We install end-of-line packing cells for food and drink warehouses, where crews now lift cartons by hand onto pallets along one conveyor.
We need a rail-mounted palletizing robot arm, complete with gripper and controller.

1. Quantity: 60 a year.
2. Payload 250 kg at the tool flange; reach 3.15 m from the arm's turning axis.
3. First job: closed cartons from 400 × 300 to 600 × 400 mm, up to 40 kg, gripped from above, kept level and turned to suit the pallet pattern.
4. Pallets stand on the floor on both sides of the track, between 1.9 and 2.7 m from its middle. Stacks are up to 2 m high.
5. Travel at least 7 m, at 1 m/s or more. Rate: 300 cartons an hour with 2 m of travel between pick and pallet, one shift, 250 days a year.
6. Track and feet stay within a floor strip of 14 × 1.5 m. The slab is up to 15 mm out of level.
7. Installed mass at most 6.5 t. The site crane lifts 2 t, and track sections longer than 3.5 m don't pass the door.
8. Supply: 400 V three-phase, 16 A, coming up from the floor near mid-length.
9. Tool flange to ISO 9409-1-160-6-M10, so that our other tools fit.
10. The fence gate and the cell's emergency stop, two channels each, must stop it. The arm must not sink when power fails.
11. Indoors, 5 to 40 °C, with carton dust.
12. Making cost: at most EUR 120,000 each, track included.
13. The maker is a medium-sized machine builder that mills, turns, welds, cuts and folds sheet, and paints. It can order mouldings, forgings, castings of every usual kind, extrusions, gears, springs, printed parts and electronics.

**Design reasoning**

### Seven metres of pallets from a 1.5 m strip

A gantry that serves both sides to 3.15 m needs a 6.3 m bridge, with legs outside the strip. A fixed arm spans 6.3 m only in line with the conveyor, and loses length as it reaches sideways. So one arm rides on a track.

The shoulder lies 300 mm ahead of the turning axis. The arms are 1,280 and 1,350 mm, and the flange is 260 mm beyond the wrist. The controller stops the arms 160° apart: √(1280² + 1350² + 2·1280·1350·cos 20°) = 2,590 mm, and 300 + 2,590 + 260 = 3,150 mm.

The deck is 850 mm above the floor, the shoulder 800 mm higher, and the gripper's face 491 mm below the wrist. Lower arm 84° forward and upper arm 78° down put that face at 850 + 800 + 134 − 1,321 − 491 = −28 mm, so it reaches the floor at a radius of 2,114 mm. Over the farthest cartons, whose middle is 2,550 mm out, lower arm 85° forward and upper arm 58° down put it at 125 mm, below the 144 mm deck of a pallet. Lower arm 42° forward and upper arm level give 2,110 mm at a radius of 2,766 mm.

### Level cartons without another motor

A motor at the wrist would have to hold about 0.84 kN m (load, gripper and wrist, 260 mm out) and would need its own reducer and drive. Two parallelograms, joined by a triangle at the elbow, keep the flange level with two links. The cost aim decides for the links.

Their short sides are 450 mm. At the ends of the upper arm's range the lever is 450·sin 20° = 154 mm, so the upper link carries 0.84/0.154 = 5.5 kN. Links, triangle and wrist housing are cast aluminium, because the shoulder has to lift their weight.

### The third motor stays at the shoulder

A 27 kg motor at the elbow costs 27 × 9.81 × 1.28 = 0.34 kN m at the shoulder, which has 0.4 kN m to spare. It would also push its holding torque of 4.6 kN m back into the lower arm, and so onto axis 2. So axis 3 sits on the opposite cheek of the frame and works through a 500 mm crank and a parallel rod. The price is a short lever at full reach: 500·sin 20° = 171 mm, so about 4.5 kN m becomes 26 kN in the rod.

### Springs carry nearly half the shoulder load

With the lower arm 85° forward, axis 2 has to hold an estimated 8.3 kN m; the payload alone is 250 × 9.81 × 1.28 = 3.1. Motor and reducer give 28 N m × 211 × 0.83 = 4.9 kN m rated, so the arm needs a balancer. A gas spring is slimmer, but its charge leaks and needs checking. Two nested coil springs do the work: (11.21 × 662 + 7.39 × 655) N = 12.3 kN on a lever of 311 mm is 3.8 kN m, which leaves 4.5.

The springs stay compressed even at their longest, so the pack is closed in a press, held by a split collar and screwed into a finished can. Two jack screws hold the springs while the balancer is fitted or removed.

### What each axis needs and gets

- **Track:** 2.9 t at 2 m/s² needs 5.8 kN, which is the drive's rated force; its peak is 14 kN.
- **Axis 1:** the loaded arm at full reach has an estimated 4,800 kg m². Peak torque of 10.7 kN m gives 2.2 rad/s², so half a turn at 95°/s takes about 2.6 s.
- **Axes 2 and 3:** they hold 4.5 and 4.6 kN m against 4.9 rated and 12.25 peak.
- **Axis 4:** a 600 × 400 mm load of 250 kg has 11 kg m²; 0.5 kN m brings this load alone to 240°/s in about 0.1 s.

Four of the five motors are alike, and so are the reducers of axes 2 and 3. That serves cost and spares.

### A track in four liftable pieces

A ball screw with 40 mm lead must turn at 1,500 rpm for 1 m/s, but a 57 mm core over 8 m whirls near 250 rpm. Rack and pinion has no such limit. The racks are ordered in the module length of 3,150 mm, which passes the door.

Each module has two 150 × 250 × 8 mm hollow beams, sawn and welded to four ties. Pads for rails and rack are milled after welding. With the arm out sideways, an estimated 17 kN m acts on rails 960 mm apart. Even if one block took all of that and its share of the weight, it would carry 17.7 + 4.8 = 22.5 kN of its 77.

A runaway at 1.2 m/s brings ½ × 2,940 × 1.2² = 2.1 kJ, and the motor adds 14 kN × 75 mm = 1.05 kJ. Two hydraulic buffers at each end take 4.1 kJ.

### Sixty sets a year

Base, frame, arms, crank and rod are sand-cast ductile iron. Welded boxes would need cutting, fitting and stress relief sixty times; one pattern set, at an assumed EUR 12,000, costs EUR 200 a piece in its first year. Metal dies for castings this size can't be repaid at 60. The castings mostly get 1.5° of draft, main walls of 10 to 11 mm in the arms, and 4 mm of stock on most machined faces. Pins and sleeves are turned; cabinet and track covers are cut and folded sheet.

Motors, reducers, rails, racks, springs, energy chain, drives and switchgear are bought.

### Gripping cartons that don't fill the gripper

A few large cups need a valve each, or lose vacuum when uncovered. A foam pad with 36 cells, each behind a 3.5 mm restrictor, tolerates open cells. The smallest carton covers 20 and leaves 16 open, which leak about 64 m³/h; the blower moves 80 at 0.2 bar. Each covered cell holds 63 N, so 20 hold 1.26 kN against 0.39 kN of carton.

### Cables through the waist, hose along the links

Supply, safety and network lines run in an energy chain between the beams. The controller rides on the carriage, so motor cables stay off the chain. The harness rises through a 102 mm bore in axis 1 and runs on inside the lower arm and half of the upper one. The 70 mm vacuum hose follows the links outside and ends at a swivel ring, so axis 4 can turn ±300° without twisting it. The blower turns with the frame, so the hose need not cross axis 1.

### Order of building and service

The track is levelled and spliced, then takes rails, carriage and covers. The arm is built on the bench and set down on two pins and held by four M24 bolts. Controller, gripper and hose follow. Once the arms are propped, gear covers come off outward with their motors and brakes, and the plate behind the base comes off with its boards and plugs.

The step over that plate spans 838 mm, and a fall from it can injure someone. Its 6 mm sheet alone would sag by about 30 mm under 1.5 kN in the middle. A rib of 40 × 8 mm, welded under the tread, leaves about 0.5 mm. The tread is 1.06 m above the floor and still needs a handrail, which isn't in the model yet.

### Check against the brief

- **Quantity:** the processes suit 60 a year; shop time is not yet planned.
- **Payload:** to be tested; the margins on axes 2 and 3 are 6 to 8% and rest on estimated masses. **Reach:** met, 3.15 m.
- **Cartons:** to be tested on dusty board; 3.2 times the weight by calculation, but the grip against the sideways pull of a fast turn has still to be worked out.
- **Stacks:** met, from below a pallet's deck to 2.1 m at the far row.
- **Travel:** met, 8.05 m at 1.2 m/s. **Rate:** to be tested; turning and travelling both ways take about 5.3 of the 12 s.
- **Strip:** met, 12.6 × 1.31 m. **Levelling:** met, 18 mm.
- **Mass:** 5.7 t by estimate, to be weighed. **Crane and door:** met, arm 1.65 t, sections 3.15 m.
- **Supply:** 7 kW or about 10 A by estimate; short peaks are to be tested against the 16 A. With its gears' losses, axis 1 alone can draw 10.7 × 1.66/0.8 = 22 kW or 32 A, so its ramp must be limited or fit the fuse's curve. The cables come up through the trough 0.7 m from mid-length.
- **Flange:** met, six M10 on a 160 mm circle, with a 100 mm pilot and a 10 mm pin.
- **Stopping:** two channels drop torque and both contactors, and spring-applied brakes act on every axis; to be tested. That they hold isn't shown: their torque isn't specified yet, and axis 3 asks 4,600/211 = 22 N m at its motor.
- **Dust and temperature:** rails are covered; to be tested. The cabinet's fans still need a dust filter, and its heat at 40 °C must be calculated.
- **Cost:** not costed. The links, shared motors, sand castings and sawn beams serve it.

Weak spots that are accepted, stay open or are left to test:

- The fitted gripper can't lift 250 kg: 36 × 63 N = 2.27 kN. That rating is for other tools.
- A power cut stops the blower, and the carton may fall inside the fence. The operating instructions forbid anyone to go under a held carton, in manual mode too. That isn't enough: the blower needs a backup supply, which isn't in the model yet.
- On axes 2 and 3 the rated torque holds only up to 43°/s; faster moves rely on short bursts, whose heat over a cycle must be worked out before release.
- The springs work near their limit for two million full strokes, and this duty makes 1.2 million dips a year, most of them partial. They are service parts. A broken one could let the arm sink, so the service plan has both renewed every 18 months, after 1.5 × 1.2 = 1.8 million dips. With the outer one broken, axis 2 needs 4.5 + 2.3 = 6.8 kN m, so its brake must be ordered for at least 6,800/211 = 32 N m.
- Peak torque at full reach would put 72 kN into the rod, which bends the crank sideways. This needs a load test or a torque limit there.
- A crash at the end of axis 1 bends its stop pin, which is then renewed.

design.py (build123d, millimetres) builds the pieces and their assembly, and ends with product, the parts list, where each made piece names the folder of its shop programs. Its other words: bodies: what moves as one, the first standing still; joins: how the copies of a body hold; joints: a tree, each at 0 in the pose drawn; stops: copies that meet at the end of a range; loops: pins that close a linkage; couples: gears, screws, belts and cables; followers: pushed along until they touch; springs: their two ends; order: each copy with the way it comes from, and how far; show: about six seconds of the product at work; stands: false if it is held, hung or bolted down; mounted: what a wall, door or bench holds; pushed: stays until it is moved on; yearly: how many are made in a year; spec: the ratings, loads, sizes and flows of such a product; drives: what moves each axis; tools: tool points with their payload; harnesses: wires and cables with their ends, holds and runs, cut to length. Part 1 of 6:

FILE: design.py
"""Four-axis palletizing robot (3.15 m, 250 kg) on a floor track, with its controller aboard."""
import math
from collections import defaultdict, namedtuple
from contextlib import contextmanager
from functools import cache, partial

from build123d import *


# The track runs along y and the arm points to +y; all arm pivots lie along x.

# ---------------------------------------------------------------- axes and links
DECK = 850  # the arm's base above the floor
SHOULDER_Y, SHOULDER_Z = 300, 800
LOWER_ARM, UPPER_ARM, CRANK = 1280, 1350, 500
FLANGE_Y, FLANGE_Z = 260, -247  # from the wrist pivot
LEVEL_SIDE, LEVEL_REAR, LEVEL_FRONT = 450, 160, 40  # short sides of the levelling loops, and their angles
BALANCER_PIVOT = 315  # above axis 2
AXIS_2, AXIS_3 = -32, -5
RANGE_1, RANGE_2, RANGE_3, RANGE_4 = (-180, 180), (-42, 85), (-20, 120), (-300, 300)
TRAVEL = (-900, 7150)  # at its near end the chain's bend reaches the end of the trough
TRIP, OVERTRAVEL = 20, 60  # past each end of the travel: the limit switch, then the buffers
RUN = (TRAVEL[0] - OVERTRAVEL, TRAVEL[1] + OVERTRAVEL)
BALANCER_X, LOWER_LINK_X, UPPER_LINK_X = -265, 375, 160  # middle planes of their eyes
DRAFT, STOCK = 1.5, 4  # sand castings: degrees, and machining allowance
FACED_EDGE = STOCK + 1  # a cast chamfer that still breaks the edge once its boss is faced


def polar(radius, angle):
    return radius * math.cos(math.radians(angle)), radius * math.sin(math.radians(angle))


REAR_PIN, FRONT_PIN = polar(LEVEL_SIDE, LEVEL_REAR), polar(LEVEL_SIDE, LEVEL_FRONT)

# ---------------------------------------------------------------- planes, patterns and common features
UP, DOWN, LEFT, RIGHT, BACK, AHEAD = (0, 0, 1), (0, 0, -1), (-1, 0, 0), (1, 0, 0), (0, -1, 0), (0, 1, 0)
ON_BASE = (Align.CENTER, Align.CENTER, Align.MIN)
CUT = Mode.SUBTRACT
MIDDLE = ((0, 0),)
SIDES = (("left", -1), ("right", 1))
SENSOR_PORT = 9.73  # G1/8
PITCH = {3: 0.5, 4: 0.7, 5: 0.8, 6: 1, 8: 1.25, SENSOR_PORT: 0.907, 10: 1.5, 12: 1.75, 16: 2, 18: 1, 20: 1.5, 24: 3, 30: 2, 45: 1.5, 55: 2, 210: 3}  # ISO 261; fine for sensors, plugs, rod, lock nuts and the balancer's can
CLEAR = {3: 3.4, 4: 4.5, 5: 5.5, 6: 6.6, 8: 9, 10: 11, 12: 13.5, 16: 17.5, 20: 22, 24: 26}  # ISO 273 medium
CLINCH = {4: (5.4, 7.9, 2), 5: (6.4, 8.7, 2), 6: (8.7, 11, 4)}  # self-clinching nuts: shank, body, height


def level(z, x=0, y=0, way=1):
    """A face that looks up, or down with way = -1."""
    return Plane((x, y, z), (1, 0, 0), (0, 0, way))


def side(x, y=0, z=0, way=1):
    """A face that looks to the right, or to the left with way = -1."""
    return Plane((x, y, z), (0, 1, 0), (way, 0, 0))


def rear(y, x=0, z=0):
    """A face that looks back along the track; its own axes are x and z."""
    return Plane((x, y, z), (1, 0, 0), (0, -1, 0))


def ring(d, count, start=0):
    return tuple(polar(d / 2, start + 360 * k / count) for k in range(count))


def grid(us, vs):
    return tuple((u, v) for u in us for v in vs)


def pair(half):
    return -half, half


def belt(*wheels):
    """The face inside a belt that runs anticlockwise round (u, v, radius); a negative radius is a hollow."""
    touches = []
    for (u0, v0, r0), (u1, v1, r1) in zip(wheels, wheels[1:] + wheels[:1]):
        turn = math.atan2(v1 - v0, u1 - u0) - math.acos((r0 - r1) / math.hypot(u1 - u0, v1 - v0))
        touches.append(math.degrees(turn))
    arcs = []
    for (u, v, r), start, end in zip(wheels, touches[-1:] + touches, touches):
        sweep_by = (end - start) % 360 if r >= 0 else -((start - end) % 360)
        arcs.append([Vector(u, v) + Vector(polar(r, start + sweep_by * t)) for t in (0, 0.5, 1)])
    edges = [Edge.make_three_point_arc(*arc) for arc, wheel in zip(arcs, wheels) if wheel[2]]
    return Face(Wire(edges + [Edge.make_line(a[2], b[0]) for a, b in zip(arcs, arcs[1:] + arcs[:1])]))


def rounded(*corners):
    """The face inside corners (u, v, radius), given anticlockwise."""
    wheels = []
    for before, (u, v, r), after in zip(corners[-1:] + corners, corners, corners[1:] + corners[:1]):
        a, b = (Vector(before[0] - u, before[1] - v)).normalized(), (Vector(after[0] - u, after[1] - v)).normalized()
        centre = Vector(u, v) + (a + b) * (r / abs(a.cross(b).Z))
        wheels.append((centre.X, centre.Y, math.copysign(r, b.cross(a).Z)))
    return belt(*wheels)


def window(u, v, width, height, radius, angle=0):
    """A rectangle with round corners about (u, v)."""
    corners = [(a * width / 2, b * height / 2, radius) for a, b in ((-1, -1), (1, -1), (1, 1), (-1, 1))]
    return Pos(u, v) * Rot(0, 0, angle) * rounded(*corners)


def slab(face, below, above, edge=0, on=Plane.YZ, mode=Mode.ADD):
    """A cast body: the face drawn with draft to both sides of the parting plane, its outer edges rounded."""
    halves = []
    for way, depth in ((-1, below), (1, above)):
        if depth:
            base = face if face.normal_at().Z * way > 0 else -face
            half = Solid.extrude_taper(base, (0, 0, way * depth), DRAFT)
            halves.append(half.fillet(edge, half.faces().sort_by(Axis.Z)[-(way > 0)].edges()) if edge else half)
    add(on * (halves[0].fuse(halves[1]) if halves[1:] else halves[0]), mode=mode)


def prism(face, start, end, on=Plane.XY, mode=Mode.ADD):
    """The face extruded square to a plane, between two heights over it."""
    extrude(on.offset(start) * face, end - start, dir=on.z_dir, mode=mode)


def turned(profile, on=Plane.XY, mode=Mode.ADD):
    """The profile of (radius, height) revolved about a plane's normal."""
    revolve(on * outline(*[(r, 0, z) for r, z in profile]), Axis(on.origin, on.z_dir), mode=mode)


def boss(d, below, above, on, edge=3, mode=Mode.ADD):
    """A round cast boss or core print, drafted to both sides of the parting plane."""
    low, high = (d / 2 - depth * math.tan(math.radians(DRAFT)) for depth in (below, above))
    under = [(0, -below), (low - edge, -below), (low, edge - below)] if below else [(0, 0)]
    over = [(high, above - edge), (high - edge, above), (0, above)] if above else [(0, 0)]
    turned([*under, (d / 2, 0), *over], on, mode)


def rod(d, start, end, on=Plane.XY, spots=MIDDLE, mode=Mode.ADD):
    """Cylinders square to a plane, between two heights over it."""
    with Locations(*[on.location * Pos(u, v, start) for u, v in spots]):
        Cylinder(d / 2, end - start, align=ON_BASE, mode=mode)


def hoop(inner, outer, start, end, on=Plane.XY, mode=Mode.ADD):
    turned([(inner / 2, start), (outer / 2, start), (outer / 2, end), (inner / 2, end)], on, mode)


def block(xs, ys, zs, mode=Mode.ADD):
    with Locations((min(xs), min(ys), min(zs))):
        Box(*(abs(b - a) for a, b in (xs, ys, zs)), align=Align.MIN, mode=mode)


def folded(path, thickness, radius=None):
    """The section of bent sheet; the metal lies to the left of the path."""
    radius = radius or thickness
    points = [Vector(p) for p in path]
    ways = [(b - a).normalized() for a, b in zip(points, points[1:])]
    right, left = [], []
    for p, before, after in zip(points, ways[:1] + ways, ways + ways[-1:]):
        bend = before.cross(after).Z
        across = p + Vector(0, 0, 1).cross(before + after) * (thickness / (1 + before.dot(after)))
        radii = (radius + thickness, radius)[::1 if bend > 0 else -1] if abs(bend) > 1e-6 else (0, 0)
        right.append((p.X, p.Y, radii[0]))
        left.append((across.X, across.Y, radii[1]))
    return rounded(*right, *reversed(left))


EDGE_BREAK, FINGER = 0.3, 12.5  # cut edges that a hand or a cable meets are brushed or ground off so far


def break_edges(piece, thickness, size):
    """Breaks the cut edges of the sheet or plate that is being built, but for round holes that no finger enters; a size of 0 leaves it as cut."""
    if size:
        rims = {face for face in piece.faces() if 2 * face.area < thickness * sum(edge.length for edge in face.edges())}
        cut = {edge for face in rims for edge in face.edges()}
        skins = [face for face in piece.faces() if face not in rims]
        wires = [face.outer_wire() for face in skins] + [wire for face in skins for wire in face.inner_wires() if len(wire.edges()) > 1 or wire.length > math.pi * FINGER]
        chamfer([edge for wire in wires for edge in wire.edges() if edge in cut], size)


def outline(*points):
    return Face(Wire.make_polygon(points))


def polygon(sides, across, radius=0):
    """A regular polygon by its size across flats, one flat square to the x axis."""
    return rounded(*[(u, v, radius) for u, v in ring(across / math.cos(math.pi / sides), sides, 180 / sides)])


def gear(module, teeth, thinner=0.15):
    """Involute teeth of 20 degrees, one of them on the x axis."""
    pitch = module * teeth / 2
    base = pitch * math.cos(math.radians(20))
    involute = lambda r: math.tan(math.acos(min(base / r, 1))) - math.acos(min(base / r, 1))
    radii = [pitch + module * k for k in ((-1.25, 0, 1) if teeth > 60 else (-1.25, -0.55, 0, 0.5, 1))]
    flank = [(r, math.degrees((math.pi * module / 2 - thinner) / 2 / pitch + involute(pitch) - involute(r))) for r in radii]
    tooth = [(r, -a) for r, a in flank] + flank[::-1]
    return outline(*[polar(r, a + 360 * k / teeth) for k in range(teeth) for r, a in tooth])


# Machined features are listed once: the piece is cut by them, the screws are placed by them, and the programs follow them.
# kind: "face" (all stock over the plane inside d, or inside a rectangle d = (u, v)), "spigot" (the same round a spigot), "rebate" (a rectangle that is open but for one shoulder),
# "bore", "line" (bored on through a second wall), "chamfer", "sink", "drill", "ream", "tap", "nut" (a self-clinching nut behind a sheet), or "fixture" for holes that hold a casting on the machine.
# face: a plane that looks out of the metal. cored: the opening that is there beforehand, or the spigot. lead: the chamfer at the mouth.
Cut = namedtuple("Cut", "kind face d depth spots cored lead", defaults=(0, MIDDLE, 0, 0))


def machine(cuts):
    """Takes the machined features out of the piece that is being built."""
    for cut in cuts.values():
        if isinstance(cut.d, tuple):
            tool = Solid.extrude(window(0, 0, *cut.d, 10), (0, 0, cut.depth))
        else:
            r, floor = (CLINCH[cut.d][0] if cut.kind == "nut" else cut.d) / 2, -cut.depth
            if cut.kind in ("face", "spigot"):
                inner = cut.cored / 2 * (cut.kind == "spigot")
                section = [(inner, 0), (r, 0), (r, cut.depth), (inner, cut.depth)]
            else:
                mouth = [(r, -cut.lead), (r + cut.lead, 0)] if cut.lead else [(r, 0)]
                pitch = PITCH[cut.d] if cut.kind == "tap" else 0  # a tap drill goes two pitches deeper
                end = [(0, floor - 2 * pitch), (r - pitch / 2, floor - 2 * pitch), (r - pitch / 2, floor)] if pitch else [(0, floor)]
                section = [*end, (r, floor), *mouth, (0, 0)]
            tool = Solid.revolve(outline(*[(u, 0, z) for u, z in section]), 360, Axis.Z)
        add([place * tool for place in seats(cut)], mode=CUT)


def seats(cut, above=0, frame=Location()):
    """The places of a feature's spots, at a height over its face."""
    return [frame * cut.face.location * Pos(u, v, above) for u, v in cut.spots]


def casting(body, cores, cuts):
    """A casting as it leaves the mill: its body, less its sand cores, less what is machined."""
    with BuildPart() as piece:
        add(body)
        if cores:
            add(cores, mode=CUT)
        machine(cuts)
    return piece.part


def round_piece(profile):
    with BuildPart() as piece:
        turned(profile)
    return piece.part


def tube_piece(inner, outer, length, start=0):
    with BuildPart() as piece:
        hoop(inner, outer, start, start + length)
    return piece.part


# ---------------------------------------------------------------- sizes that the joints share
EYE_BORE, EYE_PIN, EYE_BEARING = 90, 50, 28  # sealed spherical roller bearing 22210
EYE_D, EYE_HALF, EYE_GAP, EYE_DEPTH, EYE_THROAT = 120, 25, 5, 41, 74  # an eye, its gap to the boss, its bearing seat and the cored hole behind it
EYE_SCREWS = ring(105, 4, 45)
EYE_OFFSET = EYE_HALF + EYE_GAP  # from the boss that carries a stud to the middle of the eye on it
HUB_BORE, HUB_SHAFT, HUB_BEARING, CONE_RECESS = 110, 60, 23.75, 1.75  # taper roller bearing 30212
HUB_HALF, HUB_RING, JOURNAL = 80, 65, 80  # half width of the upper arm's hubs and over their inner rings; seal land
HUB_DEPTH = HUB_HALF - HUB_RING + HUB_BEARING
FORK_GAP = 86  # half the room between the ears at elbow and wrist
SEAT_FIT = -0.03  # seats of outer rings are bored to N7
STUD_SEAT = 45  # length of a stud's press fit
BRACKET_SCREWS = grid(pair(15), [0])  # foot of a cable bracket
CORD, CORD_LEAD = 2.5, 3.5  # O-rings lie in the chamfer of a pilot bore, squeezed 18%
FIXTURE = 8  # holes that hold a casting on the machine's table
LINE_STOCK = 0.5  # left in the two ears of a fork, which one pass of the boring bar then finishes in line

Motor = namedtuple("Motor", "name side length cover pilot circle screw flange shaft reach key journal bearing")
# Flanges are the usual 180 and 130 servo frames; the shafts are made to the robot maker's order
LARGE = Motor("Large motor", 176, 215, 40, 114.3, 200, 12, 18, 28, 70, 8, 35, 72)
SMALL = Motor("Wrist motor", 126, 150, 36, 110, 145, 8, 12, 19, 45, 6, 25, 52)


def eye_cuts(face, name="eye"):
    """The bearing seat of a link's eye and the screws of its cap."""
    return {name + " face": Cut("face", face, EYE_D + 4, STOCK + 1, cored=66),
            name + " seat": Cut("bore", face, EYE_BORE + SEAT_FIT, EYE_DEPTH, cored=66, lead=1),
            name + " screws": Cut("tap", face, 5, 12, EYE_SCREWS)}


def fixture_cuts(half, spots, depth=110):
    """Fixture holes across a casting, drilled from both sides."""
    return {f"{hand} fixture": Cut("fixture", side(way * half, way=way), FIXTURE, depth, tuple((y, way * z) for y, z in spots)) for hand, way in SIDES}


def stud_cuts(face, name, d, stock=STOCK + 1):
    """The seat of a pressed-in stud."""
    return {name + " face": Cut("face", face, d, stock), name: Cut("bore", face, EYE_PIN, STUD_SEAT + 1, lead=1)}


def fork_cuts(half, d, z=0):
    """The two ears of a fork, bored for the pivot shaft."""
    cuts = {}
    for hand, way in SIDES:
        face = side(way * half, 0, z, way)
        cuts |= {f"{hand} ear face": Cut("face", face, d, STOCK + 1, cored=64), f"{hand} ear": Cut("bore", face, JOURNAL - LINE_STOCK, half - FORK_GAP + 1, cored=64, lead=1)}
    return cuts | {"ears": Cut("line", side(-half, 0, z, -1), JOURNAL, 2 * half)}


def hub_cuts(face, name, d, depth=HUB_DEPTH, stock=STOCK + 1):
    """The seat of a taper roller bearing and its seal."""
    return {name + " face": Cut("face", face, d, stock, cored=88), name: Cut("bore", face, HUB_BORE + SEAT_FIT, depth, cored=88, lead=1)}


# ---------------------------------------------------------------- base
BASE_HALF, BASE_REAR, BASE_FRONT, BASE_PLATE, BASE_TOP = 419, -400, 395, 100, 200
BASE_PARTING, BASE_SKIRT = level(STOCK), 88
BASE_BOLTS, BASE_PINS = grid(pair(345), pair(300)), grid(pair(385), [0])
TUNNEL_HALF, TUNNEL_TOP = 190, 145  # the cable room behind the connector plate
WAIST_FLOOR, WAIST_SPIGOT, WAIST_PILOT = 165, 180, 500  # underside of the flange that carries the waist reducer; its two pilots
WAIST_CARRIER_SCREWS, WAIST_CASE_SCREWS = ring(290, 12, 15), ring(536, 16, 11.25)
PLATE_SCREWS = grid(pair(205), (30, 120)) + grid(pair(70), [155])
GUARD_SCREWS = grid((-365, -305), pair(20))
# Axis 1 ends 3 degrees past its range: the frame's stop pin swings a dog against one of two lugs. A crash bends the pin, not the dog, and the pin is then renewed
DOG_SEAT, DOG_THICK, DOG_HALF, DOG_LENGTH, DOG_SWING, DOG_BUSH = level(172, 0, 250), 45, 14, 125, 37, (17, 28, 46)
DOG_LUG, DOG_POCKET, STOP_PIN_D, STOP_PIN_SEAT, STOP_PIN_Y = 44, 154, 45, 50, -335
DOG_LUG_AT = Vector(DOG_HALF + DOG_LUG / 2, 56).rotate(Axis.Z, -DOG_SWING)
BASE_CUTS = {
    "fixture": Cut("fixture", level(BASE_PLATE), FIXTURE, 40, grid(pair(280), pair(330))),
    "feet": Cut("face", level(0, way=-1), 84, 2 * STOCK - 1, BASE_BOLTS),
    "pin feet": Cut("face", level(0, way=-1), 54, 2 * STOCK - 1, BASE_PINS),
    "guide pins": Cut("ream", level(0, way=-1), 20, 28, BASE_PINS, lead=1),
    "screw seat": Cut("face", level(WAIST_FLOOR, way=-1), 322, STOCK + 1, cored=120),
    "top": Cut("face", level(BASE_TOP), 420, STOCK + 1, cored=120),
    "pilot": Cut("bore", level(BASE_TOP), WAIST_SPIGOT, 8, cored=120, lead=1),
    "reducer screws": Cut("drill", level(WAIST_FLOOR, way=-1), CLEAR[16], BASE_TOP - WAIST_FLOOR + 1, WAIST_CARRIER_SCREWS),
    "bolt seats": Cut("face", level(BASE_PLATE), 78, STOCK + 1, BASE_BOLTS),
    "bolts": Cut("drill", level(0, way=-1), 28, BASE_PLATE + 1, BASE_BOLTS),
    "dog": Cut("tap", DOG_SEAT, 16, 30),
    "bracket": Cut("tap", Plane((0, -215, TUNNEL_TOP), LEFT, DOWN), 6, 14, BRACKET_SCREWS),
    "plate screws": Cut("tap", rear(BASE_REAR), 6, 14, PLATE_SCREWS),
    "side hole": Cut("tap", side(411, 150, 45), 12, 10),
    **{f"{hand} guard screws": Cut("tap", side(way * BASE_HALF, 0, 48, way), 10, 18, GUARD_SCREWS) for hand, way in SIDES}}


@cache
def base_body():
    with BuildPart() as body:
        slab(rounded((-412, BASE_REAR + 6, 20), (412, BASE_REAR + 6, 20), (412, 330, 40), (340, BASE_FRONT, 40), (-340, BASE_FRONT, 40), (-412, 330, 40)), 0, BASE_SKIRT, 10, BASE_PARTING)
        slab(window(0, -335, 2 * BASE_HALF + 70, 104, 8), 0, 84, 4, BASE_PARTING)  # pads for the guard, with their prints
        turned([(0, 80), (385, 80), (375, 93), (262, 132), (228, 150), (210, 176), (205, BASE_TOP + STOCK), (0, BASE_TOP + STOCK)])
        slab(window(0, BASE_REAR + 95, 454, 320, 16), 0, 168, 8, BASE_PARTING)  # hump over the cable room, with its print
        slab(window(0, 245, 190, 130, 30), 0, 92, 3, level(80))  # pad of the stop dog
        for x in pair(DOG_LUG_AT.X):
            boss(DOG_LUG, 0, 27, Plane(DOG_SEAT.location * Pos(x, DOG_LUG_AT.Y, -1)))
        for x, y in BASE_BOLTS:
            boss(78, 2 * STOCK, BASE_PLATE, level(STOCK, x, y), 2)
        for x, y in BASE_PINS:
            boss(46, 2 * STOCK, 20, level(STOCK, x, y), 2)
    return body.part


@cache
def base_cores():
    """The hollow underside with its ribs, the cable room and the way up through axis 1"""
    with BuildPart() as core:
        slab(rounded((-394, -376, 20), (394, -376, 20), (394, 322, 30), (332, 377, 30), (-332, 377, 30), (-394, 322, 30)), 40, 70, 8, BASE_PARTING)
        turned([(0, 60), (372, 60), (368, 77), (254, 116), (212, 137), (186, WAIST_FLOOR - STOCK), (72, WAIST_FLOOR - STOCK), (64, WAIST_FLOOR + 4), (62, 250), (0, 250)])
        slab(window(0, 226, DOG_POCKET, 130, 16), 0, 85, 8, level(60))
        for angle in (0, 41, 90, 139, 180, 221, 319):
            prism(Rot(0, 0, angle) * window(315, 0, 250, 16, 7), STOCK, 165, mode=CUT)  # ribs
        rod(72, -STOCK, 90, spots=BASE_BOLTS, mode=CUT)
        rod(50, -STOCK, 90, spots=BASE_PINS, mode=CUT)
        slab(window(0, BASE_REAR + 110, 2 * TUNNEL_HALF, 280, 16), 30, TUNNEL_TOP - STOCK, 12, BASE_PARTING)
        for xs, ys in (((-260, 260), (BASE_REAR - 80, BASE_REAR)), ((BASE_HALF, 470), (-400, -270)), ((-470, -BASE_HALF), (-400, -270))):
            add(base_body() & Solid.make_box(xs[1] - xs[0], ys[1] - ys[0], 200, Plane((xs[0], ys[0], 0))))  # flat seats for plate and guard
    return core.part


def make_base():
    return casting(base_body(), base_cores(), BASE_CUTS)


# ---------------------------------------------------------------- turning frame
FRAME_SOLE, FRAME_DECK, MOTOR_DECK = 375, 436, 448
CHEEK_IN, CHEEK_SEAT, CHEEK_POCKET, CHEEK_WALL, CHEEK_OUT, CHEEK_R = 175, 235, 278, 296, 300, 252
GEAR_MODULE, PINION_TEETH, CENTRE_TEETH = 2.5, 20, 148  # first stage of axis 1
MOTOR_1_ANGLE = 210
MOTOR_1 = polar(GEAR_MODULE * (PINION_TEETH + CENTRE_TEETH) / 2, MOTOR_1_ANGLE)
SHOULDER_PILOT, SHOULDER_CASE_SCREWS, COVER_SCREWS = 325, ring(360, 16, 11.25), ring(440, 16, 11.25)
COVER_PILOT, TUBE_SEAT = 400, 116
EAR = (SHOULDER_Y + REAR_PIN[0], SHOULDER_Z + REAR_PIN[1])
LUG = (SHOULDER_Y, SHOULDER_Z + BALANCER_PIVOT)
CHEEK_WINDOW = (280, 505)
SEAT_STOCK = {-1: 9, 1: STOCK}  # the casting first lies on its left seat, which stands proud of the turntable
FIN_ROOT, FIN_TOP = SHOULDER_Z + CHEEK_R, LUG[1] + 51  # the casting stands on its lug and a fin while its sole is milled; a stub stays
FRAME_BRACKETS = [Plane((0, 130, FRAME_DECK), LEFT, UP)] + [Plane((way * CHEEK_WALL, CHEEK_WINDOW[0], 436), (0, way, 0), (way, 0, 0)) for _, way in SIDES]
BLOWER_PLATE_SCREWS = grid((50, 110), (480, 560))
SIDE_PLUGS = [Plane(Rot(0, 0, angle) * side(309, 0, 398).location) for angle in (-67.5, -22.5, 180)]
STOP_CIRCLE, STOP_DOWEL, DOWEL_SEAT = 216, (20, 80), 35  # screws and hardened dowels of the stop bows, about axis 2
STOP_SCREWS = {way: [polar(STOP_CIRCLE, angle) for angle in angles] for way, angles in ((-1, (200, 219, 238, 257)), (1, (-78, -48, -8, 20)))}
STOP_DOWELS = {way: [polar(STOP_CIRCLE, angle) for angle in angles] for way, angles in ((-1, (186, 269)), (1, (-92, 33)))}
DIAMOND_FIT = -0.12  # the second dowel of the base and of each bow is a diamond pin, which takes up 0.22 either way in the holes' distance
# Forward, the lower arm's foot lands on two dampers on a ribbed ledge of the front wall
LEDGE_LOOK, LEDGE_THICK, LEDGE_DEEP, LEDGE_RIB, LEDGE_DAMPERS = 81, 25, 92, 28, (-130, 64)
LEDGE = Plane((0, SHOULDER_Y + 152, SHOULDER_Z - 239), (0, *polar(1, LEDGE_LOOK + 90)), (0, *polar(1, LEDGE_LOOK)))
PANEL_HOLE = 22.5  # IEC 60947-5-1
FRAME_CUTS = {
    "upright fixture": Cut("fixture", level(460), FIXTURE, 100, grid(pair(85), [-288]) + grid(pair(100), [340])),
    **fixture_cuts(CHEEK_OUT, ((55, 625), (400, 490), (160, 470), (440, 575), (70, 680)), 30),
    "sole": Cut("face", level(FRAME_SOLE, way=-1), 578, STOCK + 1, cored=488),
    "pilot": Cut("bore", level(FRAME_SOLE, way=-1), WAIST_PILOT, 8, cored=480, lead=CORD_LEAD),
    "waist screws": Cut("tap", level(FRAME_SOLE, way=-1), 12, 26, WAIST_CASE_SCREWS),
    "motor seat": Cut("face", level(MOTOR_DECK, *MOTOR_1), (184, 184), 8),
    "tube seat": Cut("bore", level(FRAME_DECK), TUBE_SEAT, 27, cored=104, lead=1),
    "motor pilot": Cut("bore", level(MOTOR_DECK, *MOTOR_1), LARGE.pilot, 10, cored=60, lead=CORD_LEAD),
    "motor screws": Cut("tap", level(MOTOR_DECK, *MOTOR_1), LARGE.screw, 21, ring(LARGE.circle, 4, 45)),
    **{f"bracket {k + 1}": Cut("tap", face, 6, 12, BRACKET_SCREWS) for k, face in enumerate(FRAME_BRACKETS)},
    "oil plug": Cut("tap", level(FRAME_DECK, 110, -185), 20, 28),  # the waist is filled here, up to the side plugs
    **{f"side plug {k}": Cut("tap", face, 20, 18) for k, face in enumerate(SIDE_PLUGS, 1)},
    **{f"oil way {k}": Cut("drill", face, 12, 68) for k, face in enumerate(SIDE_PLUGS, 1)},
    "stop pin seat": Cut("face", level(428, 0, STOP_PIN_Y), 62, 9),
    "stop pin": Cut("bore", level(428, 0, STOP_PIN_Y), STOP_PIN_SEAT, 54, lead=1),
    "fin": Cut("face", side(CHEEK_IN - 0.2, SHOULDER_Y, FIN_ROOT + 62), (406, 124), 13),
    "blower plate": Cut("tap", side(CHEEK_WALL), 10, 22, BLOWER_PLATE_SCREWS),
    "dampers": Cut("tap", LEDGE, 10, 18, grid([0], LEDGE_DAMPERS)),
    "spare hole": Cut("drill", side(-CHEEK_WALL, 165, 550, -1), PANEL_HOLE, CHEEK_WALL - CHEEK_POCKET + 1),
    "window holes": Cut("tap", side(CHEEK_WALL, *CHEEK_WINDOW), 6, 10, grid(pair(68), [40])),
    **stud_cuts(side(BALANCER_X + EYE_OFFSET, *LUG, -1), "balancer stud", 104),
    **stud_cuts(side(LOWER_LINK_X - EYE_OFFSET, *EAR), "link stud", 112)}
for hand, way in SIDES:
    cheek, within = side(way * CHEEK_OUT, SHOULDER_Y, SHOULDER_Z, way), side(way * CHEEK_IN, SHOULDER_Y, SHOULDER_Z, -way)
    FRAME_CUTS |= {
        f"{hand} cheek": Cut("face", cheek, 482, SEAT_STOCK[way], cored=386),
        f"{hand} cover pilot": Cut("bore", cheek, COVER_PILOT, 15, cored=384, lead=CORD_LEAD),
        f"{hand} seat": Cut("face", cheek.offset(CHEEK_SEAT - CHEEK_OUT), COVER_PILOT - 4, STOCK + 1, cored=310),
        f"{hand} pilot": Cut("bore", cheek.offset(CHEEK_SEAT - CHEEK_OUT), SHOULDER_PILOT, 15, cored=310, lead=CORD_LEAD),
        f"{hand} reducer screws": Cut("tap", cheek.offset(CHEEK_SEAT - CHEEK_OUT), 12, 24, SHOULDER_CASE_SCREWS),
        f"{hand} cover screws": Cut("tap", cheek, 10, 23, COVER_SCREWS),
        f"{hand} stop": Cut("tap", within, 16, 33, tuple((y, -way * z) for y, z in STOP_SCREWS[way])),
        f"{hand} stop dowels": Cut("ream", within, STOP_DOWEL[0], DOWEL_SEAT + 1, tuple((y, -way * z) for y, z in STOP_DOWELS[way]), lead=1)}


@cache
def frame_body():
    hub = (SHOULDER_Y, SHOULDER_Z)
    with BuildPart() as body:
        turned([(0, 360), (304, 360), (308, 380), (308, 424), (304, 433), (294, 437), (0, 450)])  # turntable
        slab(belt((35, 412, 30), (400, 432, 50), (*hub, CHEEK_R), (EAR[0] + 20, EAR[1] + 22, 62), (*EAR, 62), (-115, 630, -120)), 0, CHEEK_WALL, 16)
        slab(belt((35, 412, 30), (400, 432, 50), (520, 790, 62), (*hub, CHEEK_R), (35, 640, 30)), CHEEK_WALL, 0, 16)
        boss(492, CHEEK_OUT + SEAT_STOCK[-1], CHEEK_OUT + SEAT_STOCK[1], side(0, *hub))  # seats of the gear covers
        boss(120, 0, LOWER_LINK_X - EYE_OFFSET + STOCK, side(0, *EAR))
        feet, blends = ([(LUG[0] + way * y, LUG[1] + z, r) for _, way in SIDES] for y, z, r in ((123, -133, 30), (210, 29, -150)))
        slab(belt(*feet, blends[1], (*LUG, 58), blends[0]), -BALANCER_X - EYE_OFFSET - 4, 0, 8)
        slab(window(140, 1005, 40, 90, 12), 212, 0, 4)  # calibration block of axis 2
        boss(104, -BALANCER_X - EYE_OFFSET + STOCK, 0, side(0, *LUG))
        slab(window(MOTOR_1[1], 422, 190, 74, 14), 272, 0, 4)  # pad of the waist motor
        slab(window(-232, 352, 74, 140, 14), 0, 238, 6)  # calibration lug
        slab(window(STOP_PIN_Y + 14, 404, 124, 56, 10), 52, 52, 6)  # lug of the stop pin
        fin = [(22, FIN_ROOT - 30, 3), (22, FIN_ROOT + 10, 10), (200, FIN_TOP - 15, 8), (200, FIN_TOP + 20, 8)]
        slab(rounded(*[(SHOULDER_Y + way * y, z, r + 3) for way in (1, -1) for y, z, r in fin[::way]]), 0, CHEEK_IN + 12)
    return body.part


@cache
def frame_cores():
    hub, pocket = (SHOULDER_Y, SHOULDER_Z), CHEEK_POCKET
    with BuildPart() as core:
        slab(belt((42, 452, 18), (398, 436, 32), (518, 790, 44), (300, 900, 100), (42, 640, 18)), pocket, 0, 8)  # the cheeks are hollow from within
        slab(belt((42, 452, 18), (398, 436, 32), (*hub, 226), (EAR[0] + 20, EAR[1] + 22, 45), (*EAR, 45), (-115, 630, -139)), 0, pocket, 8)
        rod(474, -CHEEK_OUT, CHEEK_OUT, side(0, *hub), mode=CUT)
        rod(520, 400, FRAME_DECK, mode=CUT)
        prism(rounded((-340, FRAME_DECK, 0), (300, FRAME_DECK, 20), (320, 406, 20), (420, 406, 40), (462, 560, 8), (680, 560, 0),
                      (680, 1200, 0), (-340, 1200, 0)), -CHEEK_IN, CHEEK_IN, Plane.YZ)
        prism(window(0, 0, 2 * LEDGE_DEEP, 2 * CHEEK_IN, 8), 0, 30, LEDGE)
        prism(window(10, sum(LEDGE_DAMPERS) / 2, LEDGE_DEEP - 20, LEDGE_DAMPERS[1] - LEDGE_DAMPERS[0] + 60, 8), -LEDGE_THICK, 0, LEDGE, CUT)
        for x in LEDGE_DAMPERS:
            prism(window(x, LEDGE.origin.Y - 10, LEDGE_RIB, 64, 8), 400, LEDGE.origin.Z - 10, mode=CUT)
        slab(rounded((-330, 400, 20), (670, 400, 20), (670, 1190, 20), (-330, 1190, 20)), CHEEK_OUT, CHEEK_OUT, mode=Mode.INTERSECT)
        prism(window(*MOTOR_1, 180, 180, 12), FRAME_DECK - 1, MOTOR_DECK + STOCK, mode=CUT)
        for way in (-1, 1):
            turned([(0, 0), (196, 0), (196, 192), (190, 200), (168, 200), (168, 218), (158, 224), (158, CHEEK_SEAT + STOCK),
                    (203, CHEEK_SEAT + STOCK), (203, 283), (196, 290), (193, 380), (0, 380)], side(0, *hub, way))
        slab(window(*CHEEK_WINDOW, 135, 84, 40), 370, 370)  # cable windows
        boss(58, 0, 400, side(0, *EAR))
        boss(52, 290, 0, side(0, *LUG))
        turned([(0, 340), (246, 340), (246, 404), (239, 411), (54, 411), (54, 490), (0, 490)])  # gear room and the way through axis 1
        rod(70, 400, 490, level(0, *MOTOR_1))
    with BuildPart() as shroud:  # the core closes round the turntable, whose faces have no draft
        slab(rounded((-345, 250, 20), (690, 250, 20), (690, 1210, 20), (-345, 1210, 20)), CHEEK_IN - 1, CHEEK_IN - 1)
        slab(window(0, 316, 680, 122, 16), 320, 320)
        add(frame_body(), mode=CUT)
        rod(580, 270, FRAME_SOLE - STOCK)
        rod(616, 355, FRAME_SOLE - STOCK)
        block((185, 240), (-270, -225), (350, FRAME_SOLE), CUT)
        block((-1, 186), (-280, -180), (270, FRAME_SOLE - STOCK))
        add(core.part)
        add(frame_body() & Solid.make_box(600, 600, 50, Plane((-300, 0, FIN_TOP))))
    return shroud.part


def make_frame():
    return casting(frame_body(), frame_cores(), FRAME_CUTS)


# ---------------------------------------------------------------- gear cover of axes 2 and 3
COVER_RIM, COVER_BOSS, COVER_TOP = 16, 30, 45
OIL_PLUGS, COVER_POCKETS = grid([0], pair(162)), ring(456, len(COVER_SCREWS))
GEAR_COVER_CUTS = {
    "screws": Cut("fixture", level(COVER_TOP), CLEAR[10], COVER_TOP + STOCK + 1, COVER_SCREWS),
    "plug pilots": Cut("fixture", level(COVER_TOP), FIXTURE, COVER_TOP, OIL_PLUGS),
    "joint face": Cut("spigot", level(0, way=-1), 484, 13, cored=COVER_PILOT - 0.04),
    "motor seat": Cut("face", level(COVER_TOP), 276, STOCK + 1, cored=96),
    "motor pilot": Cut("bore", level(13, way=-1), LARGE.pilot, COVER_TOP - 12, cored=96),  # in one set-up with the spigot
    "motor seal": Cut("chamfer", level(COVER_TOP), LARGE.pilot, CORD_LEAD + 1, lead=CORD_LEAD),
    "motor screws": Cut("tap", level(COVER_TOP), LARGE.screw, 20, ring(LARGE.circle, 4, 45)),
    "plug seats": Cut("face", level(36), 44, STOCK + 1, OIL_PLUGS),
    "plugs": Cut("tap", level(36), 20, 28, OIL_PLUGS)}


@cache
def gear_cover_body():
    with BuildPart() as body:
        turned([(0, -12), (203, -12), (204, -STOCK), (237, -STOCK), (236, 13), (233, COVER_RIM), (222, COVER_RIM), (217, 27), (206, 30),
                (140, 35), (135, 38), (134, COVER_TOP + STOCK - FACED_EDGE), (134 - FACED_EDGE, COVER_TOP + STOCK), (0, COVER_TOP + STOCK)])
        for x, y in COVER_SCREWS:
            boss(30, 0, COVER_BOSS, level(0, x, y), 2)
        for x, y in COVER_POCKETS:
            boss(44, 20, 0, level(COVER_RIM + 20, x, y), 2, CUT)
        for x, y in OIL_PLUGS:
            boss(42, 0, 36 + STOCK, level(0, x, y), 2)
    return body.part


@cache
def gear_cover_cores():
    with BuildPart() as core:
        turned([(0, -45), (187, -45), (188, -STOCK), (187, 11), (182, 16), (135, 19), (125, 13), (51, 13), (49, 90), (0, 90)])
    return core.part


def make_gear_cover():
    return casting(gear_cover_body(), gear_cover_cores(), GEAR_COVER_CUTS)


# ---------------------------------------------------------------- lower arm
OUTPUT_FACE, OUTPUT_PILOT, OUTPUT_SCREWS = 160, 140, ring(232, 12, 15)  # where lower arm and crank meet their reducers
ELBOW_EAR, LOWER_WALL = 150, 11
# height, half width, rear face, front face, corner radius
LOWER_ROWS = ((190, 146, -52, 200, 34), (330, 146, -34, 214, 34), (500, 140, -20, 210, 34), (750, 132, -26, 182, 34),
              (950, 133, -54, 150, 32), (1110, 142, -80, 118, 26), (1280, 145, -82, 82, 16))
FOOT_GAP, FOOT_LUG = (-112, 46), 90  # x of the cable way through the foot, and of the face of the lug in which the crank bears
DAMPER_SEAT, LOWER_BRACKET, UPPER_BRACKET = rear(-66, 46, 915), rear(-56, -30, 292), rear(-88, 0, 1075)
HAND_HOLE = (615, 124, 104)  # place, width, height
LOWER_ARM_CUTS = {
    **fixture_cuts(153, ((-30, 185), (130, 150), (90, 420), (20, 1060))),
    "foot": Cut("face", side(-OUTPUT_FACE, way=-1), 312, STOCK + 1, cored=116),
    "foot pilot": Cut("bore", side(-OUTPUT_FACE, way=-1), OUTPUT_PILOT, 8, cored=116, lead=1),
    "foot screws": Cut("tap", side(-OUTPUT_FACE, way=-1), 16, 30, OUTPUT_SCREWS),
    "lug": Cut("face", side(FOOT_LUG), 144, STOCK + 1, cored=70),
    "lug seat": Cut("bore", side(FOOT_LUG), EYE_BORE + SEAT_FIT, EYE_BEARING + 4, cored=70, lead=1),
    "damper": Cut("tap", DAMPER_SEAT, 10, 18),
    "spare holes": Cut("tap", DAMPER_SEAT, 6, 12, grid([-56], pair(12))),
    "lower bracket": Cut("tap", LOWER_BRACKET, 6, 12, BRACKET_SCREWS),
    "upper bracket": Cut("tap", UPPER_BRACKET, 8, 14, grid(pair(62), [0])),
    **fork_cuts(ELBOW_EAR, 136, LOWER_ARM)}


def box_beam(rows, wall=0):
    """A smooth beam along z through rows; its front and rear faces have draft from the parting at x = 0."""
    sections = []
    for z, half, back, front, r in rows:
        x, y0, y1, r = half - wall, back + wall, front - wall, r - wall
        lean = x * math.tan(math.radians(DRAFT + 0.5))
        shape = rounded((0, y0, 0), (x, y0 + lean, r), (x, y1 - lean, r), (0, y1, 0), (-x, y1 - lean, r), (-x, y0 + lean, r))
        sections.append(Pos(0, 0, z) * shape)
    loft(sections)


@cache
def lower_arm_body():
    with BuildPart() as body:
        box_beam(LOWER_ROWS)
        slab(belt((0, 0, 165), (150, 215, 58), (0, 225, 58)), 152, FOOT_LUG - 4, 10)  # foot
        turned([(0, FOOT_LUG - 4), (232, FOOT_LUG - 4), (250, 100), (345, 152), (0, 152)], Plane.YZ, CUT)  # room for the crank
        boss(310, OUTPUT_FACE + STOCK, 0, Plane.YZ)
        boss(142, 0, FOOT_LUG + STOCK, Plane.YZ)
        boss(178, 147, 147, side(0, 0, LOWER_ARM), 9)  # crown of the fork
        boss(134, ELBOW_EAR + STOCK, ELBOW_EAR + STOCK, side(0, 0, LOWER_ARM))
        slab(window(-68, 915, 62, 56, 8), 36, 84, 3)  # pads for the damper and the cable brackets, with their prints
        slab(window(-58, 292, 56, 32, 6), 64, 4, 3)
        slab(window(-90, 1075, 56, 56, 8), 76, 76, 3)
        slab(window(-2, 400, 40, 36, 12), OUTPUT_FACE, 0, 3)  # calibration lug; no higher than the foot, on which the casting lies to be milled
        prism(window(0, HAND_HOLE[0], HAND_HOLE[1] + 28, HAND_HOLE[2] + 28, 63), 14, 27, Plane.XZ)  # rim of the hand hole
    return body.part


@cache
def lower_arm_cores():
    with BuildPart() as core:
        box_beam(LOWER_ROWS, LOWER_WALL)
        block((-160, 160), (-120, 240), (235, 1112), Mode.INTERSECT)
        turned([(0, 72), (238, 72), (258, 89), (370, 150), (0, 150)], Plane.YZ, CUT)
        slab(rounded((-230, -230, 20), (270, -230, 20), (270, 200, 20), (170, 200, 20), (185, 300, 20), (-10, 300, 20), (-18, 262, 16), (-230, 262, 20)),
             -FOOT_GAP[0], FOOT_GAP[1], 12)
        slab(rounded((-170, 1150, 20), (40, 1150, 60), (200, 1105, 20), (200, 1440, 20), (-170, 1440, 20)), FORK_GAP, FORK_GAP, 12)  # fork
        for z, wide, high in (HAND_HOLE, (1125, 84, 180)):  # hand hole and cable opening in the rear wall
            lean = wide / 2 * math.tan(math.radians(DRAFT))
            r = min(wide, high) / 2 - 3
            prism(rounded((0, z - high / 2, 0), (wide / 2, z - high / 2 + lean, r), (wide / 2, z + high / 2 - lean, r),
                          (0, z + high / 2, 0), (-wide / 2, z + high / 2 - lean, r), (-wide / 2, z - high / 2 + lean, r)), -20, 140, Plane.XZ)
            slab(window(-155, z, 50, high + 20, 10), wide / 2 + 1, wide / 2 + 1)
        with BuildPart():  # the rim is formed by the core too
            slab(window(-36, HAND_HOLE[0], 44, 150, 4), 82, 82)
            add(lower_arm_body(), mode=CUT)
        for seat in (DAMPER_SEAT, LOWER_BRACKET, UPPER_BRACKET):  # cores form these seats, without draft
            add(lower_arm_body() & Solid.extrude(seat * window(0, 0, 170, 64, 2), seat.z_dir * 40))
        boss(128, 230, 0, Plane.YZ)
        boss(84, 0, 160, Plane.YZ)
        boss(76, 220, 220, side(0, 0, LOWER_ARM))
    return core.part


def make_lower_arm():
    return casting(lower_arm_body(), lower_arm_cores(), LOWER_ARM_CUTS)


# ---------------------------------------------------------------- crank and parallel rod
ROD_HALF, ROD_FORK, ROD_EAR, ROD_SEAT, ROD_JOURNAL = 35, 44, 88, 70, 62  # half widths: eye, gap, fork, pin's seats
CRANK_PARTING = 65
CRANK_DISC = 100  # inner face of the disc, whose neck the rod bends sideways

def rod_fork_cuts():
    """The fork that takes an end of the parallel rod."""
    recesses = {f"{hand} pin recess": Cut("bore", side(way * ROD_EAR, -CRANK, 0, way), 80, ROD_EAR - ROD_SEAT, cored=44, lead=0.5) for hand, way in SIDES}
    ears = {f"{hand} pin seat": Cut("bore", side(way * ROD_SEAT, -CRANK, 0, way), ROD_JOURNAL - LINE_STOCK, ROD_SEAT - ROD_FORK + 1, cored=44, lead=1) for hand, way in SIDES}
    return recesses | ears | {"pin seats": Cut("line", side(-ROD_SEAT, -CRANK, 0, -1), ROD_JOURNAL, 2 * ROD_SEAT + 2)}


CRANK_CUTS = {
    "fixture": Cut("fixture", side(OUTPUT_FACE + STOCK), FIXTURE, 110, ((-150, -90), (-165, 10), (-162, -42), (0, 88), (0, -88))),
    **fixture_cuts(ROD_EAR, [(-410, 0)], 50),
    "hub": Cut("face", side(OUTPUT_FACE), 304, STOCK + 1, cored=30),
    "hub pilot": Cut("bore", side(OUTPUT_FACE), OUTPUT_PILOT, 8, cored=30, lead=1),
    "hub screws": Cut("tap", side(OUTPUT_FACE), 16, 30, OUTPUT_SCREWS),
    **stud_cuts(side(FOOT_LUG + EYE_GAP, way=-1), "journal", 96),
    **rod_fork_cuts()}


@cache
def crank_body():
    parting = side(CRANK_PARTING)
    with BuildPart() as body:
        slab(belt((0, 0, 152), (-255, 135, -125), (-CRANK, 0, 68), (-360, -52, 75)), CRANK_PARTING + ROD_EAR, 156 - CRANK_PARTING, 10, parting)
        prism(rounded((ROD_EAR, -600, 0), (200, -600, 0), (200, -110, 0), (ROD_EAR, -335, 80)), -200, 200, mode=CUT)  # the arm steps in to the fork
        boss(298, 0, OUTPUT_FACE + STOCK - CRANK_PARTING, parting)
    return body.part


@cache
def crank_cores():
    parting, disc = side(CRANK_PARTING), CRANK_DISC
    with BuildPart() as core:
        slab(window(-225, 0, 850, 400, 20), 180, disc - CRANK_PARTING, on=parting)
        with BuildPart(mode=Mode.PRIVATE) as arm:
            add(crank_body())
            prism(rounded((-130, -600, 0), (130, -600, 0), (130, -150, 0), (ROD_FORK, -310, 30), (-130, -350, 0)), -170, 170, mode=Mode.INTERSECT)
            prism(rounded((-630, -150, 0), (-450, -150, 0), (-415, -78, 30), (-260, -66, 0), (-260, 130, 0), (-630, 130, 0)), -ROD_FORK, ROD_FORK, Plane.YZ, CUT)
            rod(52, -100, 100, side(0, -CRANK), mode=CUT)
        add(arm.part, mode=CUT)
        boss(92, disc - FOOT_LUG - EYE_GAP + STOCK, 4, side(disc), mode=CUT)  # boss for the journal
        boss(44, 0, 150, parting)
    return core.part


def make_crank():
    return casting(crank_body(), crank_cores(), CRANK_CUTS)


ROD_CUTS = {"fixture": Cut("fixture", side(10), FIXTURE, 22, grid([0], (110, 200, LOWER_ARM - 200, LOWER_ARM - 110)))}
for end, z in (("lower", 0), ("upper", LOWER_ARM)):
    ROD_CUTS |= {f"{end} face": Cut("face", side(ROD_HALF, 0, z), 134, STOCK + 1, cored=66),
                 f"{end} seat": Cut("bore", side(ROD_HALF, 0, z), EYE_BORE + SEAT_FIT, 2 * ROD_HALF + 1, cored=66, lead=1),
                 f"{end} back": Cut("face", side(-ROD_HALF, 0, z, -1), 134, STOCK + 1, cored=66),
                 **{f"{end} {hand} cap": Cut("tap", side(way * ROD_HALF, 0, z, way), 5, 14, EYE_SCREWS) for hand, way in SIDES}}


@cache
def rod_body():
    with BuildPart() as body:
        slab(window(0, LOWER_ARM / 2, 84, LOWER_ARM, 10), 34, 34, 7)
        for way in (-1, 1):  # I section
            slab(window(0, 0, 52, LOWER_ARM - 180, 24), 27, 0, 6, side(way * 35, 0, LOWER_ARM / 2, way), CUT)
        for z in (0, LOWER_ARM):
            boss(130, ROD_HALF + STOCK, ROD_HALF + STOCK, side(0, 0, z), 6)
    return body.part


@cache
def rod_cores():
    with BuildPart() as core:
        for z in (0, LOWER_ARM):
            boss(71, 90, 90, side(0, 0, z))
    return core.part


def make_parallel_rod():
    return casting(rod_body(), rod_cores(), ROD_CUTS)


# ---------------------------------------------------------------- upper arm
UPPER_HALF, UPPER_WALL = 76, 10
# The rod bends the tail where the cable way and the rear window open the box, so the floor is thicker there and the cable way ends in a half round
TAIL_FLOOR = ((-350, 150, 16), (-190, 145, 200), (-80, 123, 200))
CABLE_WAY_HALF, CABLE_WAY_END = 46, -240
CLIP_PADS = ((930, 62), (1170, 22))  # y, z on the left side
UPPER_LEFT = side(-HUB_HALF, way=-1)
UPPER_ARM_CUTS = {
    **fixture_cuts(HUB_HALF, ((-310, 165), (-130, 285), (350, 150), (1240, 15)), 30),
    **rod_fork_cuts(),
    "pads": Cut("face", UPPER_LEFT, 44, STOCK + 1, tuple((y, -z) for y, z in CLIP_PADS)),
    "clips": Cut("tap", UPPER_LEFT, 6, 17, tuple((y, -z) for y, z in CLIP_PADS)),
    "bracket seat": Cut("face", side(-HUB_HALF, 115, 166, -1), (80, 44), STOCK + 1),
    "bracket": Cut("tap", side(-HUB_HALF, 115, 166, -1), 6, 17, BRACKET_SCREWS)}
for hand, way in SIDES:
    UPPER_ARM_CUTS |= hub_cuts(side(way * HUB_HALF, way=way), f"{hand} elbow seat", 164)
    UPPER_ARM_CUTS |= hub_cuts(side(way * HUB_HALF, UPPER_ARM, 0, way), f"{hand} wrist seat", 154)


@cache
def upper_arm_body():
    with BuildPart() as body:
        slab(rounded((-470, 10, 30), (-290, 125, 150), (470, 80, 900), (UPPER_ARM, -58, 30), (UPPER_ARM, 60, 30), (780, 232, 2000),
                     (-130, 352, 150), (-510, 75, 30)), UPPER_HALF, UPPER_HALF, 22)
        slab(rounded((-78, -84, 76), (78, -84, 76), (100, 62, 80), (330, 110, 16), (330, 170, 16), (-270, 190, 16), (-270, 140, 16), (-100, 72, 70)), 68, 68, 12)  # web to the hub
        slab(belt((-CRANK, 0, 68), (-420, 88, 42)), ROD_EAR, ROD_EAR, 12)  # tail fork
        slab(belt((-440, 40, 30), (-386, 20, 31), (-372, 92, 22)), 0, ROD_EAR - 4, 8)  # meets the lower arm's damper with the arms 164 degrees apart
        slab(window(-440, 128, 64, 30, 6, 36), 30, 30, 4)  # calibration pad
        boss(160, HUB_HALF + STOCK, HUB_HALF + STOCK, Plane.YZ, FACED_EDGE)
        boss(150, HUB_HALF + STOCK, HUB_HALF + STOCK, side(0, UPPER_ARM), FACED_EDGE)
        for y, z in CLIP_PADS:
            boss(42, HUB_HALF + STOCK, 0, side(0, y, z), FACED_EDGE)
        slab(window(115, 166, 68, 32, 8), HUB_HALF + STOCK, 0)
    return body.part


@cache
def upper_arm_cores():
    room = UPPER_HALF - UPPER_WALL
    with BuildPart() as core:
        slab(rounded(*TAIL_FLOOR, (470, 91, 900), (1265, -34, 16), (1265, 75, 16), (778, 221, 2000), (-127, 340, 140)), room, room, 13)
        slab(rounded((-180, -40, 12), (-92, -40, 12), (-92, 75, 20), (0, 98, 60), (110, 80, 40), (230, 112, 12), (200, 150, 12), (-180, 180, 12)), CABLE_WAY_HALF, CABLE_WAY_HALF, 10)  # cable way in
        prism(belt((0, CABLE_WAY_END + CABLE_WAY_HALF, CABLE_WAY_HALF), (0, -150, CABLE_WAY_HALF)), -30, 175)
        slab(window(-262, 262, 170, 130, 20, 36), 44, 44, 18)  # rear window
        slab(window(120, 220, 200, 68, 20, -7), 140, 0)  # side windows
        slab(window(570, 166, 270, 70, 30, -9), 140, 140)
        slab(window(1140, 135, 150, 110, 24, -17), 40, 40, 22)  # hand hole over the wrist
        slab(rounded((-630, -130, 12), (-320, -130, 12), (-320, 96, 12), (-415, 96, 40), (-455, 78, 50), (-630, 78, 12)), ROD_FORK, ROD_FORK)
        boss(54, 150, 150, side(0, -CRANK))
        for y in (0, UPPER_ARM):
            boss(97, 150, 150, side(0, y))
    return core.part


def make_upper_arm():
    return casting(upper_arm_body(), upper_arm_cores(), UPPER_ARM_CUTS)


# ---------------------------------------------------------------- levelling links
# A link lies along its own y; hands tells to which side the cap of each eye looks.
LOWER_LINK, UPPER_LINK = (LOWER_ARM, (1, 1)), (UPPER_ARM, (-1, 1))
LINK_HALF = 16
# The upper link rises and slides past the upper arm, so the hose is held on the link itself
STANDOFF_Y = 1180
STANDOFF_SEAT = Cut("tap", side(-LINK_HALF, STANDOFF_Y, 0, -1), 8, 20, grid(pair(35), [0]))


def link_cuts(length, hands):
    return {"fixture": Cut("fixture", side(18), FIXTURE, 38, grid((85, length - 85), pair(14))),
            **{f"{end} back": Cut("face", side(-way * EYE_HALF, y, 0, -way), EYE_D + 4, STOCK + 1, cored=66) for end, y, way in zip(("first", "second"), (0, length), hands)},
            **eye_cuts(side(hands[0] * EYE_HALF, 0, 0, hands[0]), "first"), **eye_cuts(side(hands[1] * EYE_HALF, length, 0, hands[1]), "second")}


UPPER_LINK_CUTS = link_cuts(*UPPER_LINK) | {"stand-off": STANDOFF_SEAT}


@cache
def link_body(length, hands):
    with BuildPart() as body:
        slab(rounded((0, -48, 12), (150, -29, 300), (length - 150, -29, 300), (length, -48, 12),
                     (length, 48, 12), (length - 150, 29, 300), (150, 29, 300), (0, 48, 12)), LINK_HALF, LINK_HALF, 9)
        for y, way in zip((0, length), hands):
            boss(EYE_D + 1, EYE_HALF + STOCK, EYE_HALF + STOCK, side(0, y, 0, way), FACED_EDGE)
    return body.part


@cache
def link_cores(length):
    with BuildPart() as core:
        for y in (0, length):
            boss(EYE_THROAT, 70, 70, side(0, y))
    return core.part


def make_lower_link():
    return casting(link_body(*LOWER_LINK), link_cores(LOWER_ARM), link_cuts(*LOWER_LINK))


def make_upper_link():
    return casting(link_body(*UPPER_LINK), link_cores(UPPER_ARM), UPPER_LINK_CUTS)


TRIANGLE_SKEW, TRIANGLE_X, TRIANGLE_HUB = 8, 259, (160, 285)  # the plate slants in from the lower link to the upper one
TRIANGLE_PLANE = Plane(Pos(TRIANGLE_X, 0, 0) * Rot(0, 0, TRIANGLE_SKEW) * Plane.YZ.location)
TRIANGLE_ENDS = [(y / math.cos(math.radians(TRIANGLE_SKEW)), z) for y, z in (REAR_PIN, FRONT_PIN)]
END_COVER_DEPTH, TRIANGLE_BOSS = 50, 50
TRIANGLE_CUTS = {
    "fixture": Cut("fixture", side(322), FIXTURE, 110, ((-310, 155), (-90, 70), (90, 110), (215, 235))),
    **hub_cuts(side(TRIANGLE_HUB[0], way=-1), "inner seat", 184),
    **hub_cuts(side(TRIANGLE_HUB[1]), "outer seat", 184, END_COVER_DEPTH, 28),
    **stud_cuts(side(LOWER_LINK_X - EYE_OFFSET, *REAR_PIN), "rear stud", 130, 21),
    **stud_cuts(side(UPPER_LINK_X + EYE_OFFSET, *FRONT_PIN, -1), "front stud", 130, 30),
    "rear retainer": Cut("face", side(LOWER_LINK_X - EYE_OFFSET - TRIANGLE_BOSS, *REAR_PIN, -1), 64, 11),
    "front retainer": Cut("face", side(UPPER_LINK_X + EYE_OFFSET + TRIANGLE_BOSS, *FRONT_PIN), 64, 19)}


@cache
def triangle_body():
    back, front = TRIANGLE_ENDS
    with BuildPart() as body:
        slab(belt((0, 0, 70), (*front, 46), (-20, 125, 150), (*back, 46)), 19, 19, 7, TRIANGLE_PLANE)
        pocket = rounded((-385, 158, 12), (-80, 28, 30), (0, 110, 60), (80, 48, 20), (305, 285, 12), (-50, 254, 200))
        slab(pocket, 14, 0, 5, TRIANGLE_PLANE.offset(20), CUT)
        slab(pocket, 0, 14, 5, TRIANGLE_PLANE.offset(-20), CUT)
        boss(116, 28, 39, Plane(TRIANGLE_PLANE.location * Pos(*back)))
        boss(112, 33, 42, Plane(TRIANGLE_PLANE.location * Pos(*front)))
        boss(160, 114, 41, Plane(TRIANGLE_PLANE.location * Pos(5, 0)))
    return body.part


@cache
def triangle_cores():
    with BuildPart() as core:
        add(triangle_body())
        rod(220, 100, TRIANGLE_HUB[0] - STOCK, Plane.YZ, mode=Mode.INTERSECT)  # squares the end of the hub
        rod(94, 135, 312, Plane.YZ)
        for start, below, above in ((-114, 50, 0), (41, 0, 50)):  # prints
            boss(130, below, above, Plane(TRIANGLE_PLANE.location * Pos(5, 0, start)))
        for end in TRIANGLE_ENDS:
            boss(34, 70, 80, Plane(TRIANGLE_PLANE.location * Pos(*end)))
        slab(window(-170, 165, 130, 52, 14), 50, 50, on=TRIANGLE_PLANE)  # lifting slot
    return core.part


def make_triangle():
    return casting(triangle_body(), triangle_cores(), TRIANGLE_CUTS)


# ---------------------------------------------------------------- wrist housing
WRIST_EAR, WRIST_CHEEK, WRIST_SOLE, WRIST_PILOT, WRIST_CASE_SCREWS = 130, 126, -160, 190, ring(212, 12, 15)
WRIST_CUTS = {
    "fixture": Cut("fixture", side(WRIST_EAR), FIXTURE, 50, ((215, 0), (290, -40), (315, 195))),
    "sole": Cut("face", level(WRIST_SOLE, 0, FLANGE_Y, -1), 250, 10, cored=164),
    "pilot": Cut("bore", level(WRIST_SOLE, 0, FLANGE_Y, -1), WRIST_PILOT, 44, cored=164, lead=1),
    "reducer screws": Cut("tap", level(WRIST_SOLE, 0, FLANGE_Y, -1), 8, 29, WRIST_CASE_SCREWS),
    **stud_cuts(side(UPPER_LINK_X - EYE_OFFSET, *FRONT_PIN), "link stud", 108),
    "stay": Cut("tap", side(WRIST_CHEEK), 8, 16, grid((185, 235), [-112])),
    "clip seat": Cut("face", side(-WRIST_EAR, 190, -105, -1), 44, STOCK + 1),
    "clip": Cut("tap", side(-WRIST_EAR, 190, -105, -1), 6, 15),
    **fork_cuts(WRIST_EAR, 124)}


@cache
def wrist_body():
    with BuildPart() as body:
        slab(window(FLANGE_Y, -135, 298, 28, 8), 28, 28, 4)  # calibration lugs
        turned([(0, WRIST_SOLE - 8), (118, WRIST_SOLE - 3), (123, WRIST_SOLE + 2), (123, -108), (114, -99), (0, -94)], level(0, 0, FLANGE_Y))
        slab(belt((0, 0, 68), (185, -118, 38), (262, -128, 28)), WRIST_CHEEK, WRIST_CHEEK, 10)  # ears
        slab(belt((215, -118, 32), (300, -122, 28), (*FRONT_PIN, 54), (200, 20, 40)), 0, WRIST_EAR - 6, 10)  # horn
        slab(rounded((205, -70, 12), (305, -80, 12), (345, 215, 12), (300, 215, 12), (190, 15, 30)), 20, 0, 6, side(WRIST_EAR - 5), CUT)
        boss(122, WRIST_EAR + STOCK, WRIST_EAR + STOCK, Plane.YZ)
        boss(100, 0, WRIST_EAR + STOCK, side(0, *FRONT_PIN))
        boss(44, WRIST_EAR + STOCK, 0, side(0, 190, -105), 2)
    return body.part


@cache
def wrist_cores():
    with BuildPart() as core:
        slab(rounded((-140, -230, 12), (470, -230, 12), (470, 410, 12), (-140, 410, 12)), FORK_GAP, FORK_GAP)
        rod(250, WRIST_SOLE - STOCK, -100, level(0, 0, FLANGE_Y), mode=CUT)
        slab(window(FLANGE_Y, -135, 298, 28, 8), 28, 28, 4, mode=CUT)
        rod(168, -200, -80, level(0, 0, FLANGE_Y))
        boss(76, 200, 200, Plane.YZ)
    return core.part


def make_wrist_housing():
    return casting(wrist_body(), wrist_cores(), WRIST_CUTS)


# ---------------------------------------------------------------- pivots: studs, pins, shafts, sleeves and caps
# A turned piece runs along z from start, in steps of (diameter, end); threads are (diameter, tip, shoulder, and the width of a wide relief), grooves (diameter, middle, width).
Turning = namedtuple("Turning", "start outside inside threads edge grooves", defaults=((), (), 0.8, ()))
GROOVE = 4.5  # width of a seal's groove
PRESS, SLIP, RING_FIT = 0.08, -0.03, -0.02  # on the shaft: pressed in, pushed through a bored ear, under a clamped inner ring
EYE_RING = EYE_GAP + 2 * EYE_HALF - EYE_DEPTH  # from the boss to the bearing
EYE_NUT, EYE_TOP = EYE_RING + EYE_BEARING, EYE_GAP + 2 * EYE_HALF
BALANCER_BOSS = BALANCER_X + EYE_OFFSET
TRIANGLE_NUT = TRIANGLE_HUB[1] - END_COVER_DEPTH + HUB_BEARING
COLLAR, SLEEVE_FLANGE, SHIM = 100, 6, 1  # the shim is peeled until the collars grip the fork just as the bearings are preloaded
